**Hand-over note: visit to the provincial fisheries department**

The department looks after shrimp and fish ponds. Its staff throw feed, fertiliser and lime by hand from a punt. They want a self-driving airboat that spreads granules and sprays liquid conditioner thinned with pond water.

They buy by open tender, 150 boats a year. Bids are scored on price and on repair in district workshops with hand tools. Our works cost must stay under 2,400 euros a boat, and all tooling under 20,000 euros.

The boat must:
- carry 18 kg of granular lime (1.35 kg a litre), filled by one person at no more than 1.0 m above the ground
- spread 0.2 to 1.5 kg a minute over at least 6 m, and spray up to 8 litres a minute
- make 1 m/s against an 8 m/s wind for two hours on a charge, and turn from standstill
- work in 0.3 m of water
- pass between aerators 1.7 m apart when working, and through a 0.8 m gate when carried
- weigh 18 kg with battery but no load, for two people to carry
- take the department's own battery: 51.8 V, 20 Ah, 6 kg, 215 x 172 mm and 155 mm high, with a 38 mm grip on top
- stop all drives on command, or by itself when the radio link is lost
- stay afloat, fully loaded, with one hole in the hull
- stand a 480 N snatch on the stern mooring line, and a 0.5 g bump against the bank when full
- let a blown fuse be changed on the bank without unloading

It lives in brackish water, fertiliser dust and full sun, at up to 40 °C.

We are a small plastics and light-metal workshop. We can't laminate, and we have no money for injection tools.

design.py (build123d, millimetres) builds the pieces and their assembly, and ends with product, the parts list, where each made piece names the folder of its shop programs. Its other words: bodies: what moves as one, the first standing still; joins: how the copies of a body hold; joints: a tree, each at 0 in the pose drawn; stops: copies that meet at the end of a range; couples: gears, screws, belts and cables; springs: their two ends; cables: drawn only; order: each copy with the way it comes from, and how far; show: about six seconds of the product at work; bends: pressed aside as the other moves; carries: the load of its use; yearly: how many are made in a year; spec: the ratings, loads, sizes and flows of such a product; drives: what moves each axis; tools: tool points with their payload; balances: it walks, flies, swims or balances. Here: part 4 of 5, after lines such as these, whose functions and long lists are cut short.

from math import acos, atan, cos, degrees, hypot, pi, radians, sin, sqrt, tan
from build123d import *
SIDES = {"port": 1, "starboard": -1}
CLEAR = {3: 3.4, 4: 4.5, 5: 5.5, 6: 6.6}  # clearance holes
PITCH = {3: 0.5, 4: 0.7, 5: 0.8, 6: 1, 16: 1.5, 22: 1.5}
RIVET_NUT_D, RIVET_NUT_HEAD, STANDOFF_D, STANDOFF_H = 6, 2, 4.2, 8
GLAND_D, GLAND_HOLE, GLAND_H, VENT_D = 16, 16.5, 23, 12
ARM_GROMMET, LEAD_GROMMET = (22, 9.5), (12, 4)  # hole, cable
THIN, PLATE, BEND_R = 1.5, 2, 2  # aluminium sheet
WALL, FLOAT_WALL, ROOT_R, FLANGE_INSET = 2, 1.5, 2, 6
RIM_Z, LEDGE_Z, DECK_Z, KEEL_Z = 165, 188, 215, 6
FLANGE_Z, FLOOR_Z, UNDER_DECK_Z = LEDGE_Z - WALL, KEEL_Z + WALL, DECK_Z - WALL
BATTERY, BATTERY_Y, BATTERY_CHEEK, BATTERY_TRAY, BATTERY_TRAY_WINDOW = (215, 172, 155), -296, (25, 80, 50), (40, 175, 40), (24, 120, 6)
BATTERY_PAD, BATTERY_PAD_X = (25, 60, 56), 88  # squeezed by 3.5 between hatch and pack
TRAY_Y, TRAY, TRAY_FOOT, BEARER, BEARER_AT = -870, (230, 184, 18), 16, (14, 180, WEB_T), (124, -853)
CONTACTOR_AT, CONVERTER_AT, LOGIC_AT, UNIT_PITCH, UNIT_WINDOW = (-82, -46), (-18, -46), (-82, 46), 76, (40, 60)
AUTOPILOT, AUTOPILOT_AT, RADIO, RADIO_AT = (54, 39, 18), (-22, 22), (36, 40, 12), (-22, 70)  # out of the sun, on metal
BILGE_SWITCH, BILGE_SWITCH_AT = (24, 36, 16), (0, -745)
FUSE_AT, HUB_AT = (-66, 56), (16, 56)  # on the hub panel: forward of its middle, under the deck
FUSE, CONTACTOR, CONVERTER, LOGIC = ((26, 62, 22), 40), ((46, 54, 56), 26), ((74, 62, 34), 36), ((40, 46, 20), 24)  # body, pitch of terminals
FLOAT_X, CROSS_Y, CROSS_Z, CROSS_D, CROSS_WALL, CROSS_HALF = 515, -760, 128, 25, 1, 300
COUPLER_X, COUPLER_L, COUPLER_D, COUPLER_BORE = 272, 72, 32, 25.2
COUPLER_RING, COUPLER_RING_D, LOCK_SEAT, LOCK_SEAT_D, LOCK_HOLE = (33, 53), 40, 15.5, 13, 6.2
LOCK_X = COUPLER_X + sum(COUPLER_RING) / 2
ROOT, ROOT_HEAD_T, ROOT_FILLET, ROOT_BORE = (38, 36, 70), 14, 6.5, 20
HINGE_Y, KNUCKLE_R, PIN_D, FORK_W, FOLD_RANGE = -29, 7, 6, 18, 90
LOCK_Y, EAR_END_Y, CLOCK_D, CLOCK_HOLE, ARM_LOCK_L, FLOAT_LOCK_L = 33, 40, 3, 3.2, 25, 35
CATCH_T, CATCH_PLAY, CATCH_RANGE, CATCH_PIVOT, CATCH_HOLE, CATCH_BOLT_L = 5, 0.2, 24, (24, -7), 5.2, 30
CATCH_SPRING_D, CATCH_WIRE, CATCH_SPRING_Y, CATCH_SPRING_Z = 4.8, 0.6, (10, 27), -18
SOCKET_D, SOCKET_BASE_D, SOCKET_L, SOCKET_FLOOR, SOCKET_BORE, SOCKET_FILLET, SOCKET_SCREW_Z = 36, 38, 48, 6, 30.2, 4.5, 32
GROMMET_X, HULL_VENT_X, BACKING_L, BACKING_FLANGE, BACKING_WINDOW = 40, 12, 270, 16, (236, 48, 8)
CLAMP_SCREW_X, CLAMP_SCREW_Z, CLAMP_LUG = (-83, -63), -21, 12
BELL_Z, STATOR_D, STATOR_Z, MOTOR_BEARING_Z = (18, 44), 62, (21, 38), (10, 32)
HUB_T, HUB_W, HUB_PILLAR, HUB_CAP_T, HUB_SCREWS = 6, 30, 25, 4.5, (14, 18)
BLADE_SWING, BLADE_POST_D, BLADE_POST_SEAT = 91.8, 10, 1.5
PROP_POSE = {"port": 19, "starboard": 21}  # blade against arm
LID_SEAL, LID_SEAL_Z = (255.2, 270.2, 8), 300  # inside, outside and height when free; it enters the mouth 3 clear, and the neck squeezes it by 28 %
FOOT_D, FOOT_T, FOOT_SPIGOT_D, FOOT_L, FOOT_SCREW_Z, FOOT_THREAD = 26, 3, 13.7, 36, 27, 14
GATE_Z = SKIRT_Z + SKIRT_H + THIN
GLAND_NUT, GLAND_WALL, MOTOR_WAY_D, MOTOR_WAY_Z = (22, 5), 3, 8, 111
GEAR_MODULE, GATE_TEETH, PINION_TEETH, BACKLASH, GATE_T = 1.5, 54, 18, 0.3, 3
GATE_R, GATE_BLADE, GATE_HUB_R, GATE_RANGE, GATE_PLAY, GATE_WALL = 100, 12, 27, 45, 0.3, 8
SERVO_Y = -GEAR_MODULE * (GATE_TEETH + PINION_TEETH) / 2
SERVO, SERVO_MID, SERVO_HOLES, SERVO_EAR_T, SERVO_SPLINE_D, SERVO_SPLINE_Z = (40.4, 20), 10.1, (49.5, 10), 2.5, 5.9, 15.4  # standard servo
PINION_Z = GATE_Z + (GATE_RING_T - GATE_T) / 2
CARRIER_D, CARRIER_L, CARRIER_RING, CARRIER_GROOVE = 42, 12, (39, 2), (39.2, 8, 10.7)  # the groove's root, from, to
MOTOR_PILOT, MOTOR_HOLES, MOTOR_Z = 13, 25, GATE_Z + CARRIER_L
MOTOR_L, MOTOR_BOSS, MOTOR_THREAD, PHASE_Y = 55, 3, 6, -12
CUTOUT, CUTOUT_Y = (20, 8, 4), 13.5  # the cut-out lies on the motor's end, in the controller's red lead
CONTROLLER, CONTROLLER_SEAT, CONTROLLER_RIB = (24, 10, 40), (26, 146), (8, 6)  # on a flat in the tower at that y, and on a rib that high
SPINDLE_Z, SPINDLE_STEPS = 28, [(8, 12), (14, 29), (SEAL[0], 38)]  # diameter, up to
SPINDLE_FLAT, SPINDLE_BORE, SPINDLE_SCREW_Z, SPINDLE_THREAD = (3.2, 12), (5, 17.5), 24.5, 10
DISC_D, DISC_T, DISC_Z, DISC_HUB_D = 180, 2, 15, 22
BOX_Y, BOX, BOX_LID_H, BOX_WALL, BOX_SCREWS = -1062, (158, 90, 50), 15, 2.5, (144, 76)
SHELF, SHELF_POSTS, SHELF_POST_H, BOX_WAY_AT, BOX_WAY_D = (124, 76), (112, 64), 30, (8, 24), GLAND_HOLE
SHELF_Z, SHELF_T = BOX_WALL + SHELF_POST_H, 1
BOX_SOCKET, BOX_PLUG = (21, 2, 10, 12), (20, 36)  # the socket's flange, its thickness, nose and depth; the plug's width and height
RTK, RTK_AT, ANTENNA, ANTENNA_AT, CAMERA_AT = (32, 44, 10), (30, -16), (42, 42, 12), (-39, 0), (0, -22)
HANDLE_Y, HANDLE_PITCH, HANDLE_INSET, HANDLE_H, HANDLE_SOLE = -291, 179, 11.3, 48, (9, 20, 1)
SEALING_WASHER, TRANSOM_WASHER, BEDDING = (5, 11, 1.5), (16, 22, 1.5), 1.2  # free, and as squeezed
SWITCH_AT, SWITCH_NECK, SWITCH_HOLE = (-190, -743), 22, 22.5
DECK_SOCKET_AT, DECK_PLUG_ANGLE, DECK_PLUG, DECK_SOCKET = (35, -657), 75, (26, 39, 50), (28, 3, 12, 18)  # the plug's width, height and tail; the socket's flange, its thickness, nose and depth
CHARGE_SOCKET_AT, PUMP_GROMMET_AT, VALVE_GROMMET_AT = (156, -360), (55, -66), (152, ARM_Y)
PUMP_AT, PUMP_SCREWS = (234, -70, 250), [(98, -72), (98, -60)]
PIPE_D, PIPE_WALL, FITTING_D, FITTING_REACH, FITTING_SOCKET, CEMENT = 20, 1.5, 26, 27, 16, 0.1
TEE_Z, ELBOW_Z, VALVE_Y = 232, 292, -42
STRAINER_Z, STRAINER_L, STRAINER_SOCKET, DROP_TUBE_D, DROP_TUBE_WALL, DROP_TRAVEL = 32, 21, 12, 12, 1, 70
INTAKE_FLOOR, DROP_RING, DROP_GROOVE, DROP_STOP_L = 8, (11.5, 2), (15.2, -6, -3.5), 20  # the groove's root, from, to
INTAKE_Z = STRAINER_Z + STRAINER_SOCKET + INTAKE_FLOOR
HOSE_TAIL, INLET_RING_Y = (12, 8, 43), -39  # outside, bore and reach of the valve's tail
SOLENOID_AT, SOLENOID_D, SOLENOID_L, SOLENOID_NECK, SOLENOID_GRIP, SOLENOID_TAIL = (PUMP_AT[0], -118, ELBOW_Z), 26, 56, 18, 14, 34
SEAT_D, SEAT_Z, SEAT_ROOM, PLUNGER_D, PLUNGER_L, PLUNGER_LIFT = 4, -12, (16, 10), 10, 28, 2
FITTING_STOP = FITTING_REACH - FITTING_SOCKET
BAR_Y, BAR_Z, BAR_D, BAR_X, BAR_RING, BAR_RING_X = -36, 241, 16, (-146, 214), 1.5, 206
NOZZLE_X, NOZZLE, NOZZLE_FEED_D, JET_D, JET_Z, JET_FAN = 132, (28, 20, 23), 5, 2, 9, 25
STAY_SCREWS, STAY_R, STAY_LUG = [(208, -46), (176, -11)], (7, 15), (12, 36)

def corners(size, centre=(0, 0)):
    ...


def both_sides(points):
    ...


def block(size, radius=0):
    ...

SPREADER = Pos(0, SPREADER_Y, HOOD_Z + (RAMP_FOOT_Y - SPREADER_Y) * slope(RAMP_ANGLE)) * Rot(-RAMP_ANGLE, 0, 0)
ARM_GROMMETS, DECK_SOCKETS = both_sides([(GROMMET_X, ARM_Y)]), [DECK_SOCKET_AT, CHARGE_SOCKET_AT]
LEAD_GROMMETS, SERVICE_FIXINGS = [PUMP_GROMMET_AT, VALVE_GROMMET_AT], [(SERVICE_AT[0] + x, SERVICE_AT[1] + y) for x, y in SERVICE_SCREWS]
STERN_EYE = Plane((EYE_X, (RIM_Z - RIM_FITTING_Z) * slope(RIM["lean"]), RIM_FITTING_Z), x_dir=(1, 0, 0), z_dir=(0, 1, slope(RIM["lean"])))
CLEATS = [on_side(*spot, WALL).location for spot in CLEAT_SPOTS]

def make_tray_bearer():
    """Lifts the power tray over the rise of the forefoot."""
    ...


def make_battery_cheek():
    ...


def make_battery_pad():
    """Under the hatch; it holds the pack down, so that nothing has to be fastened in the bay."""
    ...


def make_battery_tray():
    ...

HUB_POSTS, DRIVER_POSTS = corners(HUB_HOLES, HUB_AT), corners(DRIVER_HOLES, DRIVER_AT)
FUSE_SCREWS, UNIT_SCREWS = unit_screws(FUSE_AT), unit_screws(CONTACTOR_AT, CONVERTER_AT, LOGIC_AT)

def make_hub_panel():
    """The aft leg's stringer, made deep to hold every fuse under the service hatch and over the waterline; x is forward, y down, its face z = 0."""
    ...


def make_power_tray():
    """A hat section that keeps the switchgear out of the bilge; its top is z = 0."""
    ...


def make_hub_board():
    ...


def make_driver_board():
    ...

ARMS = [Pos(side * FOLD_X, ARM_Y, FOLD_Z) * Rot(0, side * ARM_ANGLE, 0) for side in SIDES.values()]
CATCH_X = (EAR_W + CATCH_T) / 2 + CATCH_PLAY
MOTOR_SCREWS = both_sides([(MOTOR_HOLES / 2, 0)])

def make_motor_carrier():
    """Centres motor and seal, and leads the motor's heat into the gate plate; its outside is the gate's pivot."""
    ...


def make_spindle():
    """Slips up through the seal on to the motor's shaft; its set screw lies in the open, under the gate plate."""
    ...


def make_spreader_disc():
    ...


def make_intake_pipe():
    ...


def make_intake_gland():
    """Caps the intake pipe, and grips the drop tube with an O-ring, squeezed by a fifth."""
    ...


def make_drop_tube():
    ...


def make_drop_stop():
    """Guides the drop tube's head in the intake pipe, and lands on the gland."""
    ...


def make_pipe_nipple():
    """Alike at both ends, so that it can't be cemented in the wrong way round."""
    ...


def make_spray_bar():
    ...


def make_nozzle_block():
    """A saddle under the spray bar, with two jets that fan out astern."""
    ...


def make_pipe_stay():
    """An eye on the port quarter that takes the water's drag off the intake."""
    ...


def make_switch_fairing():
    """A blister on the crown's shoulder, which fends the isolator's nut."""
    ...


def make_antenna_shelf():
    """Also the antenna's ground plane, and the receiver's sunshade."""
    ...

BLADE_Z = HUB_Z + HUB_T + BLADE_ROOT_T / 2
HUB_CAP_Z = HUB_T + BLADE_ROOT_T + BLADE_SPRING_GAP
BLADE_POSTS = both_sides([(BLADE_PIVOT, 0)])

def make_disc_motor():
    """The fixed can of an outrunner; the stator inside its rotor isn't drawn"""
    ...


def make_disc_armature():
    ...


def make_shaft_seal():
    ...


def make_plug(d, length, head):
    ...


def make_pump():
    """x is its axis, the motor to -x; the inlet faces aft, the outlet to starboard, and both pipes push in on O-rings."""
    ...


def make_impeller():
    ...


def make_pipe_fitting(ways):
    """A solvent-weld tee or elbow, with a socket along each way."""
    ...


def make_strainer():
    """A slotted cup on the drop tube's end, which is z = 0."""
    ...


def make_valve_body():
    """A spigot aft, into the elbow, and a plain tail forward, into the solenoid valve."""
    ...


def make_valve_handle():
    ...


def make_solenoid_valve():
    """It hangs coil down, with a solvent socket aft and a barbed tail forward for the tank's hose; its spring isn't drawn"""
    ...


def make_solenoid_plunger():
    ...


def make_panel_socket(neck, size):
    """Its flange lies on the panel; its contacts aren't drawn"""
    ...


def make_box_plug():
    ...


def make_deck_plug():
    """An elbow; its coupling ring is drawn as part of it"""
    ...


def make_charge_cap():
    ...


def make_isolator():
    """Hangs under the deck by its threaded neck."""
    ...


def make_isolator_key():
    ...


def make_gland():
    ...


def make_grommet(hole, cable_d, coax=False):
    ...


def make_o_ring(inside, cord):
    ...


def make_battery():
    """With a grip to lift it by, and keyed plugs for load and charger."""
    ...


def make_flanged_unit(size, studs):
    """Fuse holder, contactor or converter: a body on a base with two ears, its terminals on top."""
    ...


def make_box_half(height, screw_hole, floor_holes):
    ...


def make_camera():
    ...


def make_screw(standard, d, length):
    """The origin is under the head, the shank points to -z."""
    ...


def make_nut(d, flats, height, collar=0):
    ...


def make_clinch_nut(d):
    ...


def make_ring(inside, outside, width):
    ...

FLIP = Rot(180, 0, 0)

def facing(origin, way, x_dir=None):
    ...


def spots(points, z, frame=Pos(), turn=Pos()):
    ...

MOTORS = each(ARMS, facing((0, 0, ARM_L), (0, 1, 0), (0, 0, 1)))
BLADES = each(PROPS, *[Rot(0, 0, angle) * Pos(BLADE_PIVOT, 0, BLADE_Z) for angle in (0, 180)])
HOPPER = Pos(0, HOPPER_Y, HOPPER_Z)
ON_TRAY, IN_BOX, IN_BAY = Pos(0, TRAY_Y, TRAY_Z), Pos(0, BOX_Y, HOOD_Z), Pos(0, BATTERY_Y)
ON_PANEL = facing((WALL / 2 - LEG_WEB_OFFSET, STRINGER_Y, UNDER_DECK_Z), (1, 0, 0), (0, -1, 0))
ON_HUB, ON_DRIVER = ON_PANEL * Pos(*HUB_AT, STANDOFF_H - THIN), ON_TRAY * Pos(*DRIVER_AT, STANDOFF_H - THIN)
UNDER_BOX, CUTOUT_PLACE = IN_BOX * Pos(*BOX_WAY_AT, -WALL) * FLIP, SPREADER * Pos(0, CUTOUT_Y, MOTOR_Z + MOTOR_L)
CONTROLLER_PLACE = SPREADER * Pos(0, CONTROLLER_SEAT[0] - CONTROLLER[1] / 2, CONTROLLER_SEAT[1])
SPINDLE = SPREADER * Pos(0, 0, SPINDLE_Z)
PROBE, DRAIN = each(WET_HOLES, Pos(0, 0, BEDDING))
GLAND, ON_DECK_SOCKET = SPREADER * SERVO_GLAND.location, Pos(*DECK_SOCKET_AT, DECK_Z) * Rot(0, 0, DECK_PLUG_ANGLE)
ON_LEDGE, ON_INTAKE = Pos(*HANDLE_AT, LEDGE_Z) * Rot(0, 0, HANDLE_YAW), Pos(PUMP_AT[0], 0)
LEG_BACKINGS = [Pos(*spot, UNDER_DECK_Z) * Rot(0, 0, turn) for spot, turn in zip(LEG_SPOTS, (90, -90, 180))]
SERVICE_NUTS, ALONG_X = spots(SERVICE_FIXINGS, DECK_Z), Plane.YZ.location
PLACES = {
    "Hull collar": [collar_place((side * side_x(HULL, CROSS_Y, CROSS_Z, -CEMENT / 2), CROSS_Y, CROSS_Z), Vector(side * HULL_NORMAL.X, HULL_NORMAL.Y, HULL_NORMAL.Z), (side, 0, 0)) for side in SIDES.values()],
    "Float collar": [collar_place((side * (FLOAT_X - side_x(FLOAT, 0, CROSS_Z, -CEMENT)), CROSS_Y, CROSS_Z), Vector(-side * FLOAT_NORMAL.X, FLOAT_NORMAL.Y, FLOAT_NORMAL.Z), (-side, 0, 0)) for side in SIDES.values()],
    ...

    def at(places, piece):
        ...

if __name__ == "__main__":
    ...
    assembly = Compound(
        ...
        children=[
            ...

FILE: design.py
            SPREADER * Pos(0, 0, MOTOR_Z) * make_disc_motor(),  # Disc motor-1
            SPREADER * Pos(0, 0, MOTOR_Z) * make_disc_armature(),  # Disc armature-1
            CUTOUT_PLACE * block(CUTOUT, 1),  # Thermal cutout-1
            CONTROLLER_PLACE * block(CONTROLLER, 2),  # Disc controller-1
            SPREADER * Pos(0, 0, GATE_Z) * make_motor_carrier(),  # Motor carrier-1
            SPREADER * Pos(0, 0, GATE_Z + sum(CARRIER_GROOVE[1:]) / 2) * make_o_ring(*CARRIER_RING),  # Carrier ring-1
            *at(spots(MOTOR_SCREWS, GATE_Z - THIN, SPREADER, FLIP), make_screw("ISO7380", 3, 18)),  # Motor screw
            SPREADER * Pos(0, 0, GATE_Z) * make_shaft_seal(),  # Shaft seal-1
            SPINDLE * make_spindle(),  # Spindle-1
            PLACES["Set screw"][0] * make_screw("ISO4026", 4, 5),  # Set screw-1
            SPREADER * Pos(0, 0, DISC_Z) * make_spreader_disc(),  # Spreader disc-1
            SPREADER * Pos(0, 0, DISC_Z) * FLIP * make_screw("ISO7380", 4, 20),  # Disc screw-1
            # spray system
            Pos(PUMP_AT) * make_pump(),  # Pump-1
            Pos(PUMP_AT) * ALONG_X * make_impeller(),  # Impeller-1
            ON_INTAKE * Pos(0, 0, INTAKE_Z) * make_intake_pipe(),  # Intake pipe-1
            ON_INTAKE * Pos(0, 0, INTAKE_Z) * make_intake_gland(),  # Intake gland-1
            ON_INTAKE * Pos(0, 0, INTAKE_Z + sum(DROP_GROOVE[1:]) / 2) * make_o_ring(*DROP_RING),  # Drop ring-1
            ON_INTAKE * Pos(0, 0, STRAINER_Z) * make_drop_tube(),  # Drop tube-1
            ON_INTAKE * Pos(0, 0, INTAKE_Z + DROP_TRAVEL) * make_drop_stop(),  # Drop stop-1
            ON_INTAKE * Pos(0, 0, STRAINER_Z) * make_strainer(),  # Strainer-1
            ON_INTAKE * facing((0, INLET_RING_Y, TEE_Z), (0, 1, 0)) * make_o_ring(PIPE_D, BAR_RING),  # Inlet ring-1
            *at([Pos(PUMP_AT[0], 0, TEE_Z + FITTING_STOP), facing((PUMP_AT[0], -FITTING_STOP, TEE_Z), (0, -1, 0))], make_pipe_nipple()),  # Pipe nipple
            Pos(PUMP_AT[0], 0, TEE_Z) * make_pipe_fitting([(0, 0, 1), (0, 0, -1), (0, -1, 0)]),  # Pipe tee-1
            Pos(PUMP_AT[0], 0, ELBOW_Z) * make_pipe_fitting([(0, 0, -1), (0, -1, 0)]),  # Pipe elbow-1
            Pos(PUMP_AT[0], VALVE_Y, ELBOW_Z) * make_valve_body(),  # Valve body-1
            Pos(PUMP_AT[0], VALVE_Y, ELBOW_Z) * make_valve_handle(),  # Valve handle-1
            Pos(SOLENOID_AT) * make_solenoid_valve(),  # Solenoid valve-1
            Pos(SOLENOID_AT) * make_solenoid_plunger(),  # Solenoid plunger-1
            Pos(0, 0, LEDGE_Z + BEDDING) * make_pipe_stay(),  # Pipe stay-1
            *at(spots(STAY_SCREWS, FLANGE_Z - WALL, turn=FLIP), make_screw("ISO7380", 4, 12)),  # Stay screw
            Pos(BAR_RING_X, BAR_Y, BAR_Z) * ALONG_X * make_o_ring(BAR_D, BAR_RING),  # Bar ring-1
            facing((BAR_X[0], BAR_Y, BAR_Z), (1, 0, 0), (0, 0, -1)) * make_spray_bar(),  # Spray bar-1
            facing((BAR_X[0], BAR_Y, BAR_Z), (-1, 0, 0)) * make_plug(BAR_D - 2 * PIPE_WALL + 1, 10, BAR_D),  # Bar plug-1
            *at(spots(both_sides([(NOZZLE_X, BAR_Y)]), DECK_Z), make_nozzle_block()),  # Nozzle block
            # electrics
            IN_BAY * Pos(0, 0, FLOOR_Z) * make_battery_tray(),  # Battery tray-1
            IN_BAY * Pos(0, 0, FLOOR_Z + THIN) * make_battery(),  # Battery-1
            *at(spots(both_sides([(BATTERY_PAD_X, BATTERY_Y)]), DECK_Z + RIVET_NUT_HEAD - BATTERY_PAD[2]), make_battery_pad()),  # Battery pad
            *at(spots(both_sides([((BATTERY[0] + BATTERY_CHEEK[0]) / 2, BATTERY_Y)]), FLOOR_Z), make_battery_cheek()),  # Battery cheek
            *at(spots(both_sides([BEARER_AT]), FLOOR_Z), make_tray_bearer()),  # Tray bearer
            ON_TRAY * make_power_tray(),  # Power tray-1
            ON_PANEL * make_hub_panel(),  # Hub panel-1
            *at(spots(UNIT_SCREWS, -THIN, ON_TRAY, FLIP) + spots(FUSE_SCREWS, -THIN, ON_PANEL, FLIP), make_clinch_nut(4)),  # Tray nut
            *at(spots(DRIVER_POSTS, -THIN, ON_TRAY) + spots(HUB_POSTS, -THIN, ON_PANEL), make_ring(3, STANDOFF_D, STANDOFF_H)),  # Standoff
            ON_PANEL * Pos(FUSE_AT) * make_flanged_unit(*FUSE),  # Fuse holder-1
            ON_TRAY * Pos(CONTACTOR_AT) * make_flanged_unit(*CONTACTOR),  # Contactor-1
            ON_TRAY * Pos(CONVERTER_AT) * make_flanged_unit(*CONVERTER),  # Converter-1
            ON_TRAY * Pos(LOGIC_AT) * make_flanged_unit(*LOGIC),  # Logic converter-1
            ON_HUB * make_hub_board(),  # Hub board-1
            ON_DRIVER * make_driver_board(),  # Driver board-1
            ON_TRAY * Pos(AUTOPILOT_AT) * block(AUTOPILOT, 3),  # Autopilot-1
            ON_TRAY * Pos(RADIO_AT) * block(RADIO, 2),  # Radio-1
            Pos(*BILGE_SWITCH_AT, FLOOR_Z) * block(BILGE_SWITCH, 4),  # Bilge sensor-1
            Pos(*SWITCH_AT, DECK_Z) * make_isolator(),  # Isolator-1
            Pos(*SWITCH_AT, DECK_Z) * make_nut(SWITCH_NECK, 32, 6, 9),  # Isolator nut-1
            Pos(*SWITCH_AT, DECK_Z) * make_isolator_key(),  # Isolator key-1
            make_switch_fairing(),  # Switch fairing-1
            *at(spots(DECK_SOCKETS, DECK_Z - WALL, turn=FLIP), make_nut(SWITCH_NECK, 26, 5)),  # Socket nut
            ON_DECK_SOCKET * make_panel_socket(SWITCH_NECK, DECK_SOCKET),  # Deck socket-1
            ON_DECK_SOCKET * make_deck_plug(),  # Deck plug-1
            Pos(*CHARGE_SOCKET_AT, DECK_Z) * make_panel_socket(SWITCH_NECK, DECK_SOCKET),  # Charge socket-1
            Pos(*CHARGE_SOCKET_AT, DECK_Z) * make_charge_cap(),  # Charge cap-1
            GLAND * make_gland(),  # Gland-1
            *at(PLACES["Gland nut"], make_nut(GLAND_D, *GLAND_NUT)),  # Gland nut
            *at(spots(ARM_GROMMETS, DECK_Z), make_grommet(*ARM_GROMMET, True)),  # Arm grommet
            *at(spots(LEAD_GROMMETS, DECK_Z), make_grommet(*LEAD_GROMMET)),  # Lead grommet
            IN_BOX * make_box_half(BOX[2], 4, True),  # Navigation box-1
            IN_BOX * Pos(0, 0, BOX[2] + BOX_LID_H) * FLIP * make_box_half(BOX_LID_H, CLEAR[4], False),  # Box lid-1
            *at(spots(corners(BOX_SCREWS), BOX[2] + BOX_LID_H, IN_BOX), make_screw("ISO7380", 4, 25)),  # Box screw
            *at(spots(corners(SHELF_POSTS), BOX_WALL, IN_BOX), make_nut(3, 5.5, SHELF_POST_H)),  # Shelf post
            *at(spots(corners(SHELF_POSTS), -WALL, IN_BOX, FLIP), make_screw("ISO7380", 3, 10)),  # Post screw
            IN_BOX * Pos(0, 0, SHELF_Z) * make_antenna_shelf(),  # Antenna shelf-1
            UNDER_BOX * make_panel_socket(GLAND_D, BOX_SOCKET),  # Box socket-1
            UNDER_BOX * make_box_plug(),  # Box plug-1
            IN_BOX * Pos(*RTK_AT, BOX_WALL) * block(RTK, 2),  # RTK receiver-1
            IN_BOX * Pos(*ANTENNA_AT, SHELF_Z + SHELF_T) * block(ANTENNA, 6),  # Antenna-1
            IN_BOX * Pos(*CAMERA_AT, SHELF_Z + SHELF_T) * make_camera(),  # Camera-1
            # fasteners used in several places
            *at(PLACES["Lock nut"], make_nut(4, 7, 3.2, 5)),  # Lock nut
            *at(PLACES["Tapping screw"], make_screw("TAPPING", 2.9, 9.5)),  # Tapping screw
            *at(PLACES["Short screw"], make_screw("ISO7380", 4, 8)),  # Short screw
            *at(PLACES["Board screw"], make_screw("ISO7380", 3, 6)),  # Board screw
        ]
    )

# ---------------------------------------------------------------- product


def made(material, finish, *names, **more):
    return {name: {"folder": name.lower().replace(" ", "_"), "material": material, "finish": finish, **more} for name in names}


def bought(what, material, finish, grams, **more):
    return {"bought": what, "material": material, "finish": finish, "grams": grams, **more}


def threads(d, low, high, at=((0, 0),), plane=Plane.XY, male=False):
    return [{"male": male, "d": d, "pitch": PITCH[d], "from": plane.from_local_coords((x, y, low)), "to": plane.from_local_coords((x, y, high))} for x, y in at]


def copies(name, first, last):
    return [f"{name}-{k}" for k in range(first, last + 1)]


def point(frame, x=0, y=0, z=0):
    return (frame * Pos(x, y, z)).position


def way(frame, x=0, y=0, z=1):
    return point(frame, x, y, z) - frame.position


UP, DOWN, AFT, FORE, PORT, STARBOARD = (0, 0, 1), (0, 0, -1), (0, 1, 0), (0, -1, 0), (1, 0, 0), (-1, 0, 0)
DISC_AXIS = way(SPREADER)


def put(names, side=UP, travel=60):
    return {"put": [names] if isinstance(names, str) else names, "from": side, "travel": travel}


def drive_in(name, first, last, travel=25):
    """Each copy along its own axis."""
    return [put(f"{name}-{k}", way(PLACES[name][k - 1]), travel) for k in range(first, last + 1)]


def hinge(name, on, moves, at, axis, **more):
    return {"name": name, "type": "hinge", "on": on, "moves": moves, "at": at, "axis": axis, **more}


def lock_joint(name, place, depth):
    return {"name": name, "type": "screw", "on": "hull", "moves": name, "at": place.position, "axis": way(place), "pitch": PITCH[6], "range": [0, 360 * depth], "comes_out": True}


WHITE, BLACK, BLUE, GREY = "#e9e7df plastic", "black plastic", "#0f55b4 plastic", "#777c82 plastic"
ALUMINIUM, ANODISED, STAINLESS = "aluminium", "black anodised", "stainless steel"
POWER_UNIT = "drone power unit 150 KV for 30 tube: brushless outrunner motor 6218 with 80 A speed-regulating CAN controller and lamp, 14S, IPX6"
DISC_MOTOR = "enclosed brushless motor 42 x 55, an outrunner in a fixed can, 530 KV, 0.06 ohm; on 12 V 38 W, 1800 rpm, 0.2 N m on a metal mount"
SERVO_UNIT = "waterproof servo, standard case, metal gears, 5 V 10 W, 180 deg, 1.5 N m"
PUMP_UNIT = "self-priming flexible-impeller pump with sealed motor, thermal cut-out and push-in ports, 12 V 50 W, 10 L/min at 1 bar"
VALVE_UNIT = "mini PVC plug valve, 20 mm and 12 mm spigots, quarter turn"
SOLENOID_UNIT = "direct-acting solenoid valve, normally closed, 12 V 4 W, IP67, 4 mm FKM seat, PVC body with 12 mm socket and hose tail"
ISOLATOR_UNIT = "battery isolator switch 60 V 100 A, M22 neck, with removable key"

PIECES = {
    **made("ASA", WHITE, "Hull", "Deck", "Hood", "Port float", "Starboard float", "Float lid", "Battery hatch", "Service hatch", "Leg socket", "Socket strip"),
    **made("ABS", WHITE, "Aft bulkhead", "Mid bulkhead", "Fore bulkhead", "Stern web", "Stern shelf", "Bay spacer", "Float web", "Deck beam", "Leg stringer", "Tray bearer"),
    **made("foam", "black rubber", "Hood gasket", "Hatch gasket", "Service gasket", "Servo gasket", "Lid seal"),
    **made("foam", "white plastic", "Battery pad", "Battery cheek"),
    **made("felt", "grey plastic", "Gate wiper"),
    **made("HDPE", WHITE, "Hopper"),
    **made("ASA", BLUE, "Hopper lid", "Spreader brim", "Motor tower", "Spreader inlet", "Tower brace", "Tower cap", "Servo lid", "Nozzle block"),
    **made("PETG", "#14627a plastic", "Spreader skirt"),
    **made("ASA", "#e8a820 plastic", "Vibrator saddle"),
    **made("ASA", "#8d8fb0 plastic", "Switch fairing"),
    **made("ASA", GREY, "Chute", "Intake gland", "Drop stop"),
    **made("ASA", BLACK, "Hull collar", "Float collar", "Cable cover", "Lid tab", "Spreader disc", "Feed guide"),
    **made("acetal (POM)", BLUE, "Gate ring"),
    **made("aluminium 6061-T6", ALUMINIUM, "Gate", "Gate pinion"),
    **made("PVC", GREY, "Intake pipe", "Drop tube", "Pipe nipple"),
    **made("PVC", BLACK, "Spray bar"),
    **made("aluminium 5052-H32", ALUMINIUM, "Battery tray", "Power tray", "Hub panel", "Mount backing", "Pump backing", "Leg backing", "Eye backing", "Side cleat", "Spreader floor", "Gate plate"),
    **made("aluminium 5052-H32", "white paint", "Mount plate", "Antenna shelf"),
    **made("aluminium 6061-T6", ANODISED, "Cross tube", "Float tube", "Arm catch"),
    **made("stainless steel 304", STAINLESS, "Catch spring"),
    **made("aluminium 6061-T6", ANODISED, "Coupler", threads=threads(6, -COUPLER_BORE / 2, -COUPLER_RING_D / 2, [(0, LOCK_X - COUPLER_X)], Plane.YZ)),
    **made("aluminium 6061-T6", ANODISED, "Arm root", threads=threads(6, 0, -ROOT_HEAD_T, [(0, LOCK_Y)])),
    **made("aluminium 6061-T6", ANODISED, "Arm socket", threads=threads(CLOCK_D, SOCKET_D / 2, SOCKET_BORE / 2, [(0, SOCKET_SCREW_Z)], Plane.XZ)),
    **made("aluminium 6061-T6", ALUMINIUM, "Arm tube", "Leg", "Motor carrier", "Handle bar"),
    **made("aluminium 6061-T6", ALUMINIUM, "Leg foot", threads=threads(6, 0, FOOT_THREAD) + threads(4, FOOT_SPIGOT_D / 2, -FOOT_SPIGOT_D / 2, [(0, FOOT_SCREW_Z)], Plane.YZ)),
    **made("aluminium 5052-H32", ANODISED, "Pipe stay"),
    **made("stainless steel 303", STAINLESS, "Spindle", threads=threads(4, 0, SPINDLE_THREAD) + threads(4, SPINDLE_STEPS[1][0] / 2, SPINDLE_BORE[0] / 2, [(0, SPINDLE_SCREW_Z)], Plane.YZ)),
    **made("FR4", "green plastic", "Hub board", "Driver board"),
    "Motor pod": bought(POWER_UNIT, "aluminium", ANODISED, 175, threads=threads(3, 0, -CLAMP_LUG / 2, [(x, CLAMP_SCREW_Z) for x in CLAMP_SCREW_X], Plane.XZ)),
    "Motor controller": bought(POWER_UNIT, "FR4", "green plastic", 50),
    "Motor stator": bought(POWER_UNIT, "copper", "copper", 210),
    "Motor bearing": bought(POWER_UNIT, "steel", STAINLESS, 9),
    "Motor bell": bought(POWER_UNIT, "steel", ANODISED, 150, threads=threads(3, BELL_Z[1], STATOR_Z[1] + 1, corners(HUB_SCREWS))),
    "Port lamp": bought(POWER_UNIT, "PC", "#e0405a plastic", 4),
    "Starboard lamp": bought(POWER_UNIT, "PC", "#2fd98f plastic", 4),
    "Propeller hub": bought("folding propeller adapter, hub with 10 mm pivot posts", "aluminium", ANODISED, 32, threads=threads(5, HUB_CAP_Z + BLADE_POST_SEAT, HUB_T, BLADE_POSTS)),
    "Blade washer": bought("ball-bearing disc spring 18.8 x 10.2 x 0.35, free height 0.7, 50 N, stainless", STAINLESS, STAINLESS, 0.5, flexible=True),
    "Propeller cap": bought("folding propeller adapter, cap", "aluminium", ANODISED, 16),
    "Port blade": bought("folding propeller blade 24 x 8 inch, carbon-filled nylon, CW", "PA6", BLACK, 40),
    "Starboard blade": bought("folding propeller blade 24 x 8 inch, carbon-filled nylon, CCW", "PA6", BLACK, 40),
    "Aerial": bought("self-adhesive stub aerial 2.4 GHz", "ABS", GREY, 4),
    "Disc motor": bought(DISC_MOTOR, "aluminium", ANODISED, 170, threads=threads(3, 0, MOTOR_THREAD, MOTOR_SCREWS)),
    "Disc armature": bought(DISC_MOTOR, "steel", "zinc steel", 90),
    "Disc controller": bought("potted sensorless speed controller 12 V 30 A, with governor, current limit, stall cut-out and opto-isolated input, 40 x 24 x 10", "aluminium", ANODISED, 25),
    "Thermal cutout": bought("bimetal thermal cut-out, opens at 75 C, 12 V 10 A, 20 x 8 x 4", "steel", "zinc steel", 2),
    "Servo case": bought(SERVO_UNIT, "PA6-GF30", BLACK, 58.8),
    "Servo output": bought(SERVO_UNIT, "steel", "blackened steel", 1.2, threads=threads(3, -SERVO_SPLINE_Z, 6.5 - SERVO_SPLINE_Z)),
    "Vibrator": bought("sealed vibration motor 12 V 3 W, 16 x 62", "brass", "brass", 35),
    "Shaft seal": bought("rotary shaft seal 8 x 18 x 7, type A, nbr", "rubber", "black rubber", 3.2),
    "Chute hose": bought("EPDM elbow hose 45 x 2.5, 60 degrees, legs cut to length", "rubber", "grey rubber", 25),
    "Hose clamp": bought("worm-drive hose clip 40-60 x 9, DIN 3017, stainless", STAINLESS, STAINLESS, 16),
    "Stern eye": bought("mooring strap eye 100, holes 4.5 at 84", "PA6-GF30", BLACK, 7),
    "Vent": bought("bond-in membrane vent for a 12 hole", "PA6", GREY, 2),
    "Sealing washer": bought("EPDM sealing washer 5 x 11 x 1.5", "rubber", "black rubber", 0.1),
    "Transom washer": bought("EPDM sealing washer 16 x 22 x 1.5", "rubber", "black rubber", 0.3),
    "Drain plug": bought("hexagon blanking plug M16 x 1.5", "PA6", BLACK, 4, threads=threads(GLAND_D, 0, -10, male=True)),
    "Tube plug": bought("solid end plug for tube 25 x 1", "PVC", BLACK, 8),
    "Strainer": bought("PVC suction strainer for 12 mm pipe, 1 mm slots", "PVC", GREY, 11),
    "Pump": bought(PUMP_UNIT, "PVC", BLACK, 330),
    "Impeller": bought(PUMP_UNIT, "PA6-GF30", WHITE, 120),
    "Pipe tee": bought("PVC solvent tee 20 mm", "PVC", GREY, 22),
    "Pipe elbow": bought("PVC solvent elbow 20 mm", "PVC", GREY, 16),
    "Bar plug": bought("removable EPDM expanding plug for a 13 bore, 3 bar", "rubber", "black rubber", 3),
    "Valve body": bought(VALVE_UNIT, "PVC", WHITE, 25),
    "Valve handle": bought(VALVE_UNIT, "PP", BLUE, 8),
    "Solenoid valve": bought(SOLENOID_UNIT, "PVC", BLACK, 66),
    "Solenoid plunger": bought(SOLENOID_UNIT, STAINLESS, STAINLESS, 16),

    "Bilge sensor": bought("sealed bilge water sensor, 5 V, 36 x 24 x 16", "ABS", BLACK, 12),
    "Handle": bought("bridge handle, 179 centres, M5 inserts", "PA6-GF30", BLACK, 70, threads=threads(5, 0, 12, [(0, HANDLE_PITCH / 2), (0, -HANDLE_PITCH / 2)])),
    "Battery": bought("lithium battery pack 14S 51.8 V 20 Ah with protection circuit, thermistor, switched charge port and grip, 215 x 155 x 172", "ABS", "#30343a plastic", 6000),
    "Fuse holder": bought("bolt-down fuse holder with fuse 100 A 70 V", "PA6", BLACK, 45),
    "Contactor": bought("sealed DC contactor 100 A 72 V with precharge resistor, coil 12 V 3 W", "PA6", BLACK, 170),
    "Converter": bought("potted DC-DC converter 36-72 V to 12 V 30 A, with isolated on/off input", "aluminium", ALUMINIUM, 300),
    "Logic converter": bought("potted DC-DC converter 36-72 V to 12 V 3 A", "aluminium", ALUMINIUM, 60),
    **{
        name: bought(f"IP68 panel socket M22, keyed, {poles}", "PA6", BLACK, 16, threads=threads(SWITCH_NECK, -WALL, -DECK_SOCKET[3], male=True) + threads(SWITCH_NECK, *DECK_SOCKET[1:3], male=True))
        for name, poles in (("Deck socket", "8 poles, two of them 20 A"), ("Charge socket", "2 poles 30 A"))
    },
    **{
        name: bought(f"IP68 {what} for panel socket M22", "PA6", colour, grams, threads=threads(SWITCH_NECK, DECK_SOCKET[1], DECK_SOCKET[2] + 1))
        for name, what, colour, grams in (("Deck plug", "elbow plug with a two-cable seal", BLACK, 26), ("Charge cap", "screw cap", WHITE, 4))
    },
    "Box socket": bought("IP67 panel socket M16, keyed, 12 poles", "PA6", BLACK, 7, threads=threads(GLAND_D, -WALL, -BOX_SOCKET[3], male=True) + threads(GLAND_D, *BOX_SOCKET[1:3], male=True)),
    "Box plug": bought("IP67 plug for panel socket M16, 12 poles", "PA6", BLACK, 10, threads=threads(GLAND_D, BOX_SOCKET[1], BOX_SOCKET[2] + 1)),
    "Socket nut": bought("panel nut M22 x 1.5", "PA6", BLACK, 1.5, threads=threads(SWITCH_NECK, 0, 5)),
    "Isolator": bought(ISOLATOR_UNIT, "PA6", BLACK, 85, threads=threads(SWITCH_NECK, -WALL, 14, male=True)),
    "Isolator key": bought(ISOLATOR_UNIT, "PA6", "#c8182c plastic", 12),
    "Isolator nut": bought("sealing panel nut M22 x 1.5", "PA6", "#8d8fb0 plastic", 5, threads=threads(SWITCH_NECK, 0, 9)),
    "Gland": bought("black UV-proof cable gland M16 x 1.5 with dome nut and seal", "PA6", BLACK, 6.4, threads=threads(GLAND_D, 0, -8, male=True)),
    "Gland nut": bought("gland locknut M16 x 1.5", "PA6", BLACK, 1.3, threads=threads(GLAND_D, 0, 5)),
    "Arm grommet": bought("slit EPDM grommet IP66, hole 22, for cables of 9.5 and 2", "rubber", "black rubber", 2),
    "Lead grommet": bought("EPDM membrane grommet IP67, hole 12, cable 3 to 5", "rubber", "black rubber", 1),
    "Fold bush": bought("nylon cable bush for a 20 hole, 18 bore, 6 long", "PA6", BLACK, 0.4),
    "Cap ring": {"bought": "ORING 54x2.5"},
    "Bar ring": {"bought": "ORING 16x1.5"},
    "Inlet ring": {"bought": "ORING 20x1.5"},
    "Drop ring": {"bought": "ORING 11.5x2"},
    "Carrier ring": {"bought": "ORING 39x2"},
    "Water probe": bought("pH and temperature probe with M16 x 1.5 bulkhead thread and a plug-in lead, 5 V", "PVC", BLACK, 25, threads=threads(GLAND_D, 0, -10, male=True)),
    "Navigation box": bought("IP65 enclosure 158 x 90 x 65, base with seal", "PC", "#d8d8d2 plastic", 120, threads=threads(4, BOX[2], BOX[2] - BOX_LID_H, corners(BOX_SCREWS))),
    "Box lid": bought("IP65 enclosure 158 x 90 x 65, clear cover", "PC", "clear", 60),
    "Autopilot": bought("autopilot with inertial sensors, 5 V 2 W", "ABS", BLACK, 40),
    "Radio": bought("2.4 GHz control and video link with a fail-safe switch output, 5 V 4 W", "aluminium", ANODISED, 30),
    "RTK receiver": bought("RTK GNSS receiver with compass, 5 V 1 W", "aluminium", ALUMINIUM, 22),
    "Antenna": bought("active GNSS patch antenna 42 x 42", "ABS", WHITE, 40),
    "Camera": bought("camera 5 V 1 W, 30 x 29 x 26", "ABS", BLACK, 15.6),
    "Float lock screw": bought(f"knurled thumb screw M6 x {FLOAT_LOCK_L} with locking patch, DIN 464", "stainless steel 303", "blackened steel", 33, threads=threads(6, 0, -FLOAT_LOCK_L, male=True)),
    "Arm lock screw": {"bought": f"ISO4762 M6x{ARM_LOCK_L}", "material": "stainless steel 304", "finish": "blackened steel"},
    **{name: {"bought": f"ISO7380 M4x{length}", "material": "stainless steel 304", "finish": "blackened steel"} for name, length in (("Cover screw", 12), ("Eye screw", 12), ("Side screw", 8))},
    "Rivet nut": bought("closed-end rivet nut M4, 2 mm spacer head, sheet 0.5-2.5, stainless", STAINLESS, STAINLESS, 2.5, threads=threads(4, -3, -10)),
    "Spacer": bought("closed-end rivet nut M4, 10 mm spacer head, sheet 0.5-2.5, stainless", STAINLESS, STAINLESS, 5.5, threads=threads(4, -3, -11)),
    "Shelf post": bought("brass hexagon pillar M3 x 30, bored through", "brass", "brass", 5, threads=threads(3, 0, 10) + threads(3, SHELF_POST_H, SHELF_POST_H - 10)),
    **{
        name: {"bought": standard, "material": "stainless steel 304", "finish": STAINLESS}
        for name, standard in {
            "Handle screw": "ISO4762 M5x20",
            "Backing nut": "CLINCH M5",
            "Mount screw": "ISO7380 M5x10",
            "Root bolt": "ISO4762 M4x50",
            "Hinge bolt": "ISO4762 M6x45",
            "Hinge nut": "ISO7040 M6",
            "Catch pin": "ISO2338 5x24",
            "Catch bolt": "ISO4762 M5x30",
            "Catch nut": "ISO7040 M5",
            "Clock screw": "ISO4026 M3x5",
            "Clamp screw": "ISO4762 M3x12",
            "Hub screw": "ISO4762 M3x10",
            "Blade screw": "ISO7380 M5x12",
            "Foot stud": "STUD M6x16",
            "Socket screw": "TAPPING 4.2x19",
            "Servo lid screw": "TAPPING 2.9x13",
            "Stay screw": "ISO7380 M4x12",
            "Case bolt": "ISO4762 M4x75",
            "Brim screw": "ISO7380 M4x16",
            "Disc screw": "ISO7380 M4x20",
            "Motor screw": "ISO7380 M3x18",
            "Cleat nut": "CLINCH M4",
            "Eye nut": "CLINCH M4",
            "Tray nut": "CLINCH M4",
            "Standoff": "STANDOFF M3x8",
            "Box screw": "ISO7380 M4x25",
            "Post screw": "ISO7380 M3x10",
            "Lock nut": "ISO10511 M4",
            "Set screw": "ISO4026 M4x5",
            "Tapping screw": "TAPPING 2.9x9.5",
            "Short screw": "ISO7380 M4x8",
            "Board screw": "ISO7380 M3x6",
        }.items()
    },
}

BODIES = {
    "hull": ["Hull-1"],
    "disc": ["Disc armature-1", "Spindle-1", "Set screw-1", "Spreader disc-1", "Disc screw-1"],
    "gate": ["Gate-1"],
    "pinion": ["Servo output-1", "Gate pinion-1", "Board screw-13"],
    "impeller": ["Impeller-1"],
    "lid": ["Hopper lid-1", "Lid seal-1", "Lid tab-1"],
    "valve": ["Valve handle-1"],
    "plunger": ["Solenoid plunger-1"],
    "strainer": ["Drop tube-1", "Drop stop-1", "Strainer-1"],
    "key": ["Isolator key-1"],
}
GATE_RATIO = GATE_TEETH / PINION_TEETH
JOINTS = [
    hinge("spreader disc", "hull", "disc", SPINDLE.position, -DISC_AXIS),
    hinge("gate servo", "hull", "pinion", point(SPREADER, 0, SERVO_Y, PINION_Z), -DISC_AXIS, range=[0, GATE_RANGE * GATE_RATIO]),
    hinge("gate", "hull", "gate", point(SPREADER, 0, 0, GATE_Z), DISC_AXIS, range=[0, GATE_RANGE]),
    hinge("pump", "hull", "impeller", PUMP_AT, PORT),
    {"name": "lid", "type": "slide", "on": "hull", "moves": "lid", "at": point(HOPPER, z=LID_SEAL_Z), "axis": UP, "range": [0, 30], "comes_out": True, "holds_by": ["Lid seal-1", "Hopper-1"]},  # it can be turned too
    hinge("dosing valve", "hull", "valve", (PUMP_AT[0], VALVE_Y, ELBOW_Z), UP, range=[0, 90], holds_by=["Valve body-1", "Valve handle-1"]),
    {"name": "dosing solenoid", "type": "slide", "on": "hull", "moves": "plunger", "at": point(Pos(SOLENOID_AT), z=SEAT_Z), "axis": DOWN, "range": [0, PLUNGER_LIFT]},
    {"name": "strainer", "type": "slide", "on": "hull", "moves": "strainer", "at": point(ON_INTAKE, z=INTAKE_Z), "axis": DOWN, "range": [0, DROP_TRAVEL], "holds_by": ["Drop ring-1", "Drop tube-1"]},  # let down afloat; it can be turned too
    hinge("isolator", "hull", "key", (*SWITCH_AT, DECK_Z), UP, range=[0, 90], holds_by=["Isolator-1", "Isolator key-1"]),
]
STOPS = [
    {"joint": "lid", "at": 0, "between": ["Hopper lid-1", "Hopper-1"]},
    {"joint": "strainer", "at": 0, "between": ["Strainer-1", "Intake gland-1"]},
    {"joint": "strainer", "at": DROP_TRAVEL, "between": ["Drop stop-1", "Intake gland-1"]},
    *[{"joint": "dosing solenoid", "at": lift, "between": ["Solenoid plunger-1", "Solenoid valve-1"]} for lift in (0, PLUNGER_LIFT)],
]
DRIVES = [
    {"joint": "spreader disc", "by": ["Disc motor-1", "Disc armature-1"], "rated": 0.2, "peak": 0.25, "speed": 10800},  # the peaks of disc and pump are at their current limits
    {"joint": "gate servo", "by": ["Servo case-1", "Servo output-1"], "rated": 0.6, "peak": 1.5, "speed": 280},
    {"joint": "pump", "by": ["Pump-1", "Impeller-1"], "rated": 0.08, "peak": 0.12, "speed": 27000},
    {"joint": "dosing solenoid", "by": ["Solenoid valve-1", "Solenoid plunger-1"], "rated": 3, "peak": 3, "speed": 100},
]

# Shells, webs and trays are bonded with methacrylate, tubes and bushes with epoxy, pipes and printed pieces with solvent cement.
# Gaskets, aerials and navigation units stick by tape; navigation box, vents, vibrator and disc controller lie in sealant. All are listed as glue
# Screws and rivet nuts through the skin are bedded in sealant, and screws in metal threads have a lock nut or threadlocker; the pastes aren't drawn
BULKHEADS = ["Aft bulkhead-1", "Mid bulkhead-1", "Fore bulkhead-1"]
STRINGERS = ["Hub panel-1", *copies("Leg stringer", 1, 2)]
COVER_FIXINGS = len(PLACES["Cover screw"])
BONDS = {
    "Hull-1": ["Deck-1", *BULKHEADS, "Stern shelf-1", "Eye backing-1", "Bilge sensor-1", *copies("Bay spacer", 1, 2), "Battery tray-1", *copies("Tray bearer", 1, 2), *copies("Hull collar", 1, 2), *copies("Battery cheek", 1, 2), *copies("Gland nut", 1, 2), *copies("Side cleat", 1, 4), "Handle bar-1"],
    "Deck-1": [*BULKHEADS, "Deck beam-1", "Mount backing-1", "Pump backing-1", "Eye backing-1", "Switch fairing-1", "Hood gasket-1", "Hatch gasket-1", "Service gasket-1", "Vent-2", *copies("Nozzle block", 1, 2), *copies("Leg foot", 1, 3)],
    "Battery hatch-1": copies("Battery pad", 1, 2),
    "Power tray-1": [*copies("Tray bearer", 1, 2), "Autopilot-1", "Radio-1"],
    "Stern web-1": ["Deck-1", "Stern shelf-1", "Mount backing-1", *copies("Side cleat", 1, 2)],
    "Aft bulkhead-1": ["Stern shelf-1", "Mount backing-1", *copies("Side cleat", 3, 4)],
    **{stringer: ["Deck-1", *BULKHEADS[1:]] for stringer in STRINGERS},
    **{f"Leg backing-{k}": ["Deck-1", stringer, BULKHEADS[min(k, 2)]] for k, stringer in enumerate(STRINGERS, 1)},
    "Cross tube-1": [*copies("Hull collar", 1, 2), *copies("Coupler", 1, 2)],
    "Spreader brim-1": ["Motor tower-1", "Spreader inlet-1"],
    "Disc motor-1": ["Thermal cutout-1"],  # with heat-conducting epoxy
    "Motor tower-1": ["Spreader inlet-1", "Tower brace-1", "Disc controller-1"],
    "Spreader inlet-1": ["Tower brace-1", "Chute-1"],
    "Vibrator saddle-1": ["Chute-1", "Vibrator-1"],
    "Tower cap-1": ["Vent-1"],
    "Hopper lid-1": ["Lid seal-1", "Lid tab-1"],
    "Intake pipe-1": ["Intake gland-1"],
    "Drop tube-1": ["Strainer-1", "Drop stop-1"],
    "Spray bar-1": copies("Nozzle block", 1, 2),
    "Pipe tee-1": ["Intake pipe-1", *copies("Pipe nipple", 1, 2)],
    "Pipe elbow-1": ["Pipe nipple-1", "Valve body-1"],
    "Valve body-1": ["Solenoid valve-1"],
    "Navigation box-1": ["Hood-1", "RTK receiver-1"],
    "Antenna shelf-1": ["Antenna-1", "Camera-1"],
    **{f"Leg-{k}": [f"Leg socket-{k}"] for k in (1, 2, 3)},
}
JOINS = [
    *[[first, other, "glue"] for first, others in BONDS.items() for other in others],
    *[[nut, "Deck-1", "crimp"] for nut in copies("Rivet nut", 1, COVER_FIXINGS)],
    *[[nut, "Hood-1", "crimp"] for nut in copies("Spacer", 1, 4)],
    *[[nut, "Mount backing-1", "press"] for nut in copies("Backing nut", 1, 8)],
    *[[nut, "Pump backing-1", "press"] for nut in copies("Backing nut", 9, 10)],
    *[[nut, f"Side cleat-{k}", "press"] for k in (1, 2, 3, 4) for nut in copies("Cleat nut", 2 * k - 1, 2 * k)],
    *[[nut, "Power tray-1", "press"] for nut in copies("Tray nut", 1, 6) + copies("Standoff", 1, 4)],
    *[[nut, "Hub panel-1", "press"] for nut in copies("Tray nut", 7, 8) + copies("Standoff", 5, 8)],
    *[[nut, "Eye backing-1", "press"] for nut in copies("Eye nut", 1, 2)],
    *[[f"Foot stud-{k}", f"Leg backing-{k}", "press"] for k in (1, 2, 3)],
    *[["Cap ring-1", other, "press"] for other in ("Tower cap-1", "Motor tower-1")],  # the squeezed ring's friction
    *[["Inlet ring-1", other, "press"] for other in ("Pump-1", "Pipe nipple-2")],  # suction and the pipe stay keep the nipple home
    *[[clamp, "Chute hose-1", "clamp"] for clamp in copies("Hose clamp", 1, 2)],  # on the hopper's spout, and on the chute
    ["Shaft seal-1", "Motor carrier-1", "press"],
    ["Bar plug-1", "Spray bar-1", "press"],
]

SPRINGS, FLOAT_STEPS, ROOT_STEPS, ARM_STEPS, PROP_STEPS = [], [], [], [], []
for k, (name, side) in enumerate(SIDES.items(), 1):
    arm, motor, title = ARMS[k - 1], MOTORS[k - 1], name.title()
    root, socket, arm_tube, pod, bell, hub, cap = (f"{piece}-{k}" for piece in ("Arm root", "Arm socket", "Arm tube", "Motor pod", "Motor bell", "Propeller hub", "Propeller cap"))
    tub, float_lid, float_tube, float_web, float_collar = f"{title} float-1", f"Float lid-{k}", f"Float tube-{k}", f"Float web-{k}", f"Float collar-{k}"
    unit = [pod, f"Motor controller-{k}", f"Motor stator-{k}", *copies("Motor bearing", 2 * k - 1, 2 * k), f"{title} lamp-1"]
    blades, washers = copies(f"{title} blade", 1, 2), copies("Blade washer", 2 * k - 1, 2 * k)
    arm_lock, float_lock, tube_plug = (f"{piece}-{k}" for piece in ("Arm lock screw", "Float lock screw", "Tube plug"))
    hub_screws, blade_screws = copies("Hub screw", 4 * k - 3, 4 * k), copies("Blade screw", 2 * k - 1, 2 * k)
    foot_bush, root_bush, socket_bush = copies("Fold bush", 3 * k - 2, 3 * k)
    catch, catch_pin, catch_spring = (f"{piece}-{k}" for piece in ("Arm catch", "Catch pin", "Catch spring"))

    BODIES[f"{name} arm"] = [socket, socket_bush, catch_pin, arm_tube, f"Clock screw-{k}", *unit, *copies("Clamp screw", 2 * k - 1, 2 * k), f"Aerial-{k}"]
    BODIES[f"{name} propeller"] = [bell, hub, cap, *hub_screws, *washers, *blade_screws]
    BODIES[f"{name} float"] = [tub, float_lid, float_tube, tube_plug, float_web, float_collar]
    BODIES[f"{name} catch"], BODIES[f"{name} arm lock"], BODIES[f"{name} float lock"] = [catch], [arm_lock], [float_lock]
    # A lock screw is drawn out straight once it is off its thread, and a freed float can turn on its tube
    JOINTS += [
        lock_joint(f"{name} arm lock", PLACES["Arm lock screw"][k - 1], ARM_LOCK_L + 2),
        hinge(f"{name} catch", "hull", f"{name} catch", point(arm, -side * CATCH_X, *CATCH_PIVOT), way(arm, -1, 0, 0), range=[0, CATCH_RANGE]),
        hinge(f"{name} fold", "hull", f"{name} arm", point(arm, 0, HINGE_Y, KNUCKLE_R), way(arm, 1, 0, 0), range=[0, FOLD_RANGE], after={f"{name} arm lock": 360 * (ARM_LOCK_L + 2), f"{name} catch": CATCH_RANGE, f"{name} propeller": -PROP_POSE[name]}, holds_by=[arm_lock, socket]),
        hinge(f"{name} propeller", f"{name} arm", f"{name} propeller", point(motor, 0, 0, BLADE_Z), AFT),
        lock_joint(f"{name} float lock", PLACES["Float lock screw"][k - 1], FLOAT_LOCK_L),
        {"name": f"{name} float", "type": "slide", "on": "hull", "moves": f"{name} float", "at": (side * LOCK_X, CROSS_Y, CROSS_Z), "axis": (side, 0, 0), "range": [0, 50], "comes_out": True, "after": {f"{name} float lock": 360 * FLOAT_LOCK_L}},
    ]
    STOPS += [{"joint": f"{name} fold", "at": angle, "between": [socket, root]} for angle in (0, FOLD_RANGE)]
    STOPS += [{"joint": f"{name} catch", "at": angle, "between": [catch, root]} for angle in (0, CATCH_RANGE)]
    floor, seat = (point(arm, -side * CATCH_X, y, CATCH_SPRING_Z) for y in CATCH_SPRING_Y)
    SPRINGS.append({"copy": catch_spring, "from": ["hull", floor], "to": [f"{name} catch", seat]})
    for n, blade in enumerate(blades, 1):
        BODIES[f"{name} blade {n}"] = [blade]
        JOINTS.append(hinge(f"{name} blade {n}", f"{name} propeller", f"{name} blade {n}", BLADES[2 * k + n - 3].position, AFT, range=[-BLADE_SWING, BLADE_SWING], holds_by=[washers[n - 1], blade]))
    DRIVES.append({"joint": f"{name} propeller", "by": [f"Motor stator-{k}", bell], "rated": 1.3, "peak": 2.5, "speed": 33000})
    JOINS += [
        [arm_tube, socket, "glue"],
        [catch_pin, socket, "press"],
        *[[bush, root, "glue"] for bush in (foot_bush, root_bush)],
        [socket_bush, socket, "glue"],
        [pod, arm_tube, "clamp"],
        [f"Aerial-{k}", pod, "glue"],
        *[[part, pod, "glue"] for part in unit[1:] if "bearing" not in part],  # potted, bonded or screwed in the unit as sold
        *[[tub, other, "glue"] for other in (float_lid, float_web, float_collar)],
        *[[float_tube, other, "glue"] for other in (float_web, float_collar, tube_plug)],
        [float_lid, float_web, "glue"],
    ]
    ROOT_STEPS += [{"group": f"{name} root", "steps": [{"put": [root]}, put(foot_bush, way(arm, 0, 0, -1)), put(root_bush, way(arm))]}, put(f"@{name} root", way(arm), 90)]
    ARM_STEPS += [
        {"group": f"{name} socket", "steps": [{"put": [socket]}, *drive_in("Catch pin", k, k)]},
        put(f"@{name} socket", way(arm)),
        put(socket_bush, way(arm)),
        *drive_in("Hinge bolt", k, k, 50),
        *drive_in("Hinge nut", k, k),
        put(catch_spring, AFT, 30),
        put(catch, AFT, 30),
        *drive_in("Catch bolt", k, k, 35),
        *drive_in("Catch nut", k, k),
        *drive_in("Arm lock screw", k, k, 50),
        put(arm_tube, way(arm)),
        *drive_in("Clock screw", k, k),
        put([*unit, bell], way(arm), 70),
        *drive_in("Clamp screw", 2 * k - 1, 2 * k),
        put(f"Aerial-{k}", FORE),
    ]
    PROP_STEPS += [put(part, AFT) for part in (hub, hub_screws, blades, washers, cap, blade_screws)]
    FLOAT_STEPS += [
        {"group": f"{name} tube", "steps": [{"put": [float_tube]}, put(tube_plug, (side, 0, 0))]},
        {"group": f"{name} float", "steps": [{"put": [tub]}, put(float_web, UP, 160), put(f"@{name} tube", (-side, 0, 0), 200), put(float_collar, (-side, 0, 0), 140), put(float_lid)]},
        put(f"@{name} float", (side, 0, 0)),
        *drive_in("Float lock screw", k, k, 45),
    ]

ORDER = [
    {"put": ["Hull-1"]},
    put("Transom washer-1", way(PROBE)),
    put("Water probe-1", way(PROBE), 80),
    put("Transom washer-2", way(DRAIN)),
    put("Drain plug-1", way(DRAIN)),
    *drive_in("Gland nut", 1, 2, 60),
    put(copies("Tray bearer", 1, 2), UP, 220),
    {
        "group": "power tray",
        "steps": [
            {"put": ["Power tray-1"]},
            put(copies("Tray nut", 1, 6) + copies("Standoff", 1, 4), DOWN, 30),
            put(["Contactor-1", "Converter-1", "Logic converter-1", "Driver board-1", "Autopilot-1", "Radio-1"]),
            put(copies("Short screw", 4, 9) + copies("Board screw", 1, 4), UP, 80),
        ],
    },
    put("@power tray", UP, 220),
    # Stern box and hopper frame are clamped and bonded on the bench, tops down on a flat table, and go into the open hull whole.
    # The side screws locate the box, the bay spacers the frame; the deck then lands on level faces only
    {"group": "backing", "steps": [{"put": ["Mount backing-1"]}, put(copies("Backing nut", 1, 8), DOWN, 20)]},
    {"group": "stern box", "steps": [{"put": ["Aft bulkhead-1"]}, put("@backing", AFT), put("Stern web-1", AFT), put("Stern shelf-1", DOWN)]},
    put("@stern box", UP, 220),
    *[{"group": f"cleat {k}", "steps": [{"put": [f"Side cleat-{k}"]}, *drive_in("Cleat nut", 2 * k - 1, 2 * k)]} for k in (1, 2, 3, 4)],
    *[put(f"@cleat {k}", way(cleat, 1, 0, -1), 30) for k, cleat in enumerate(CLEATS, 1)],
    *drive_in("Side screw", 1, 8),
    put(["Battery tray-1", "Bilge sensor-1", *copies("Bay spacer", 1, 2), *copies("Battery cheek", 1, 2)], UP, 220),
    {
        "group": "hub panel",
        "steps": [
            {"put": ["Hub panel-1"]},
            put(copies("Tray nut", 7, 8) + copies("Standoff", 5, 8), STARBOARD, 30),
            put(["Fuse holder-1", "Hub board-1"], PORT),
            put(copies("Short screw", 10, 11) + copies("Board screw", 5, 8), PORT),
        ],
    },
    *[{"group": f"leg backing {k}", "steps": [{"put": [f"Leg backing-{k}"]}, put(f"Foot stud-{k}", DOWN)]} for k in (1, 2, 3)],
    {
        "group": "hopper frame",
        "steps": [{"put": ["Mid bulkhead-1"]}, put("@hub panel", FORE), put("Fore bulkhead-1", FORE), put(copies("Leg stringer", 1, 2)), *[put(f"@leg backing {k}", way(backing, -1, -1, 0), 30) for k, backing in enumerate(LEG_BACKINGS, 1)]],
    },
    put("@hopper frame", UP, 220),
    put("Cross tube-1", PORT, 560),
    *[put(f"{piece}-{k}", (side, 0, 0), 100) for piece in ("Hull collar", "Coupler") for k, side in enumerate(SIDES.values(), 1)],
    {"group": "pump backing", "steps": [{"put": ["Pump backing-1"]}, put(copies("Backing nut", 9, 10), DOWN, 20)]},
    {
        "group": "deck",
        "steps": [
            {"put": ["Deck-1"]},
            put("@pump backing", DOWN),
            *drive_in("Rivet nut", 1, COVER_FIXINGS),
            put("Deck beam-1", DOWN),
            put("Switch fairing-1", (-1, 0, 1)),
            put([*copies("Lead grommet", 1, 2), "Vent-2", "Deck socket-1", "Charge socket-1", "Hood gasket-1", "Hatch gasket-1", "Service gasket-1"]),
            put(copies("Socket nut", 1, 2), DOWN),
            put("Isolator-1", DOWN, 80),
            put("Isolator nut-1"),
            put("Isolator key-1"),
        ],
    },
    put("@deck", UP, 80),
    put(copies("Leg foot", 1, 3)),  # screwed down on their studs by a bar in the cross hole
    put(copies("Sealing washer", 1, 2)),
    put(["Handle-1", "Pipe stay-1"]),
    put("Handle bar-1", DOWN, 30),
    put(copies("Handle screw", 1, 2) + copies("Stay screw", 1, 2), DOWN),
    put(copies("Lock nut", 11, 12)),
    {"group": "eye backing", "steps": [{"put": ["Eye backing-1"]}, put(copies("Eye nut", 1, 2), -STERN_EYE.z_dir, 20)]},
    put("@eye backing", DOWN, 30),
    *[put(part, STERN_EYE.z_dir) for part in ("Stern eye-1", copies("Eye screw", 1, 2))],
    {
        "group": "arm mount",
        "steps": [
            {"put": ["Mount plate-1"]},
            *ROOT_STEPS,
            put("Mount plate-2", FORE),
            put(copies("Root bolt", 1, 8), FORE),
            put(copies("Lock nut", 1, 8), AFT),
        ],
    },
    put("@arm mount"),
    put(copies("Mount screw", 1, 8), UP, 15),
    put(["Pump-1", "Impeller-1"], AFT, 120),
    put(copies("Mount screw", 9, 10), UP, 30),
    *ARM_STEPS,
    # the slit grommets close round the looms once their plugs have passed the deck
    *[{"put": [f"Arm grommet-{k}"], "path": [(0, 0, 10), (-side * GROMMET_X, 0, 0), (0, 0, 90)]} for k, side in enumerate(SIDES.values(), 1)],
    put("Cable cover-1"),
    *drive_in("Tapping screw", 1, 4),
    put(copies("Nozzle block", 1, 2), AFT),
    put("Bar ring-1", STARBOARD, 20),
    put("Spray bar-1", STARBOARD, 400),
    put("Bar plug-1", STARBOARD),
    {
        "group": "intake",
        "steps": [{"put": ["Pipe tee-1"]}, put("Pipe nipple-1"), put("Pipe nipple-2", FORE), put("Pipe elbow-1"), put(["Valve body-1", "Valve handle-1"], FORE)],
    },
    put("Inlet ring-1", AFT, 20),
    put("@intake", AFT, 90),
    put(["Solenoid valve-1", "Solenoid plunger-1"], FORE),
    put("Intake pipe-1", DOWN, 220),
    {"group": "strainer", "steps": [{"put": ["Intake gland-1"]}, put("Drop ring-1"), put("Drop tube-1", DOWN, 120), put("Drop stop-1"), put("Strainer-1", DOWN)]},
    put("@strainer", DOWN, 110),
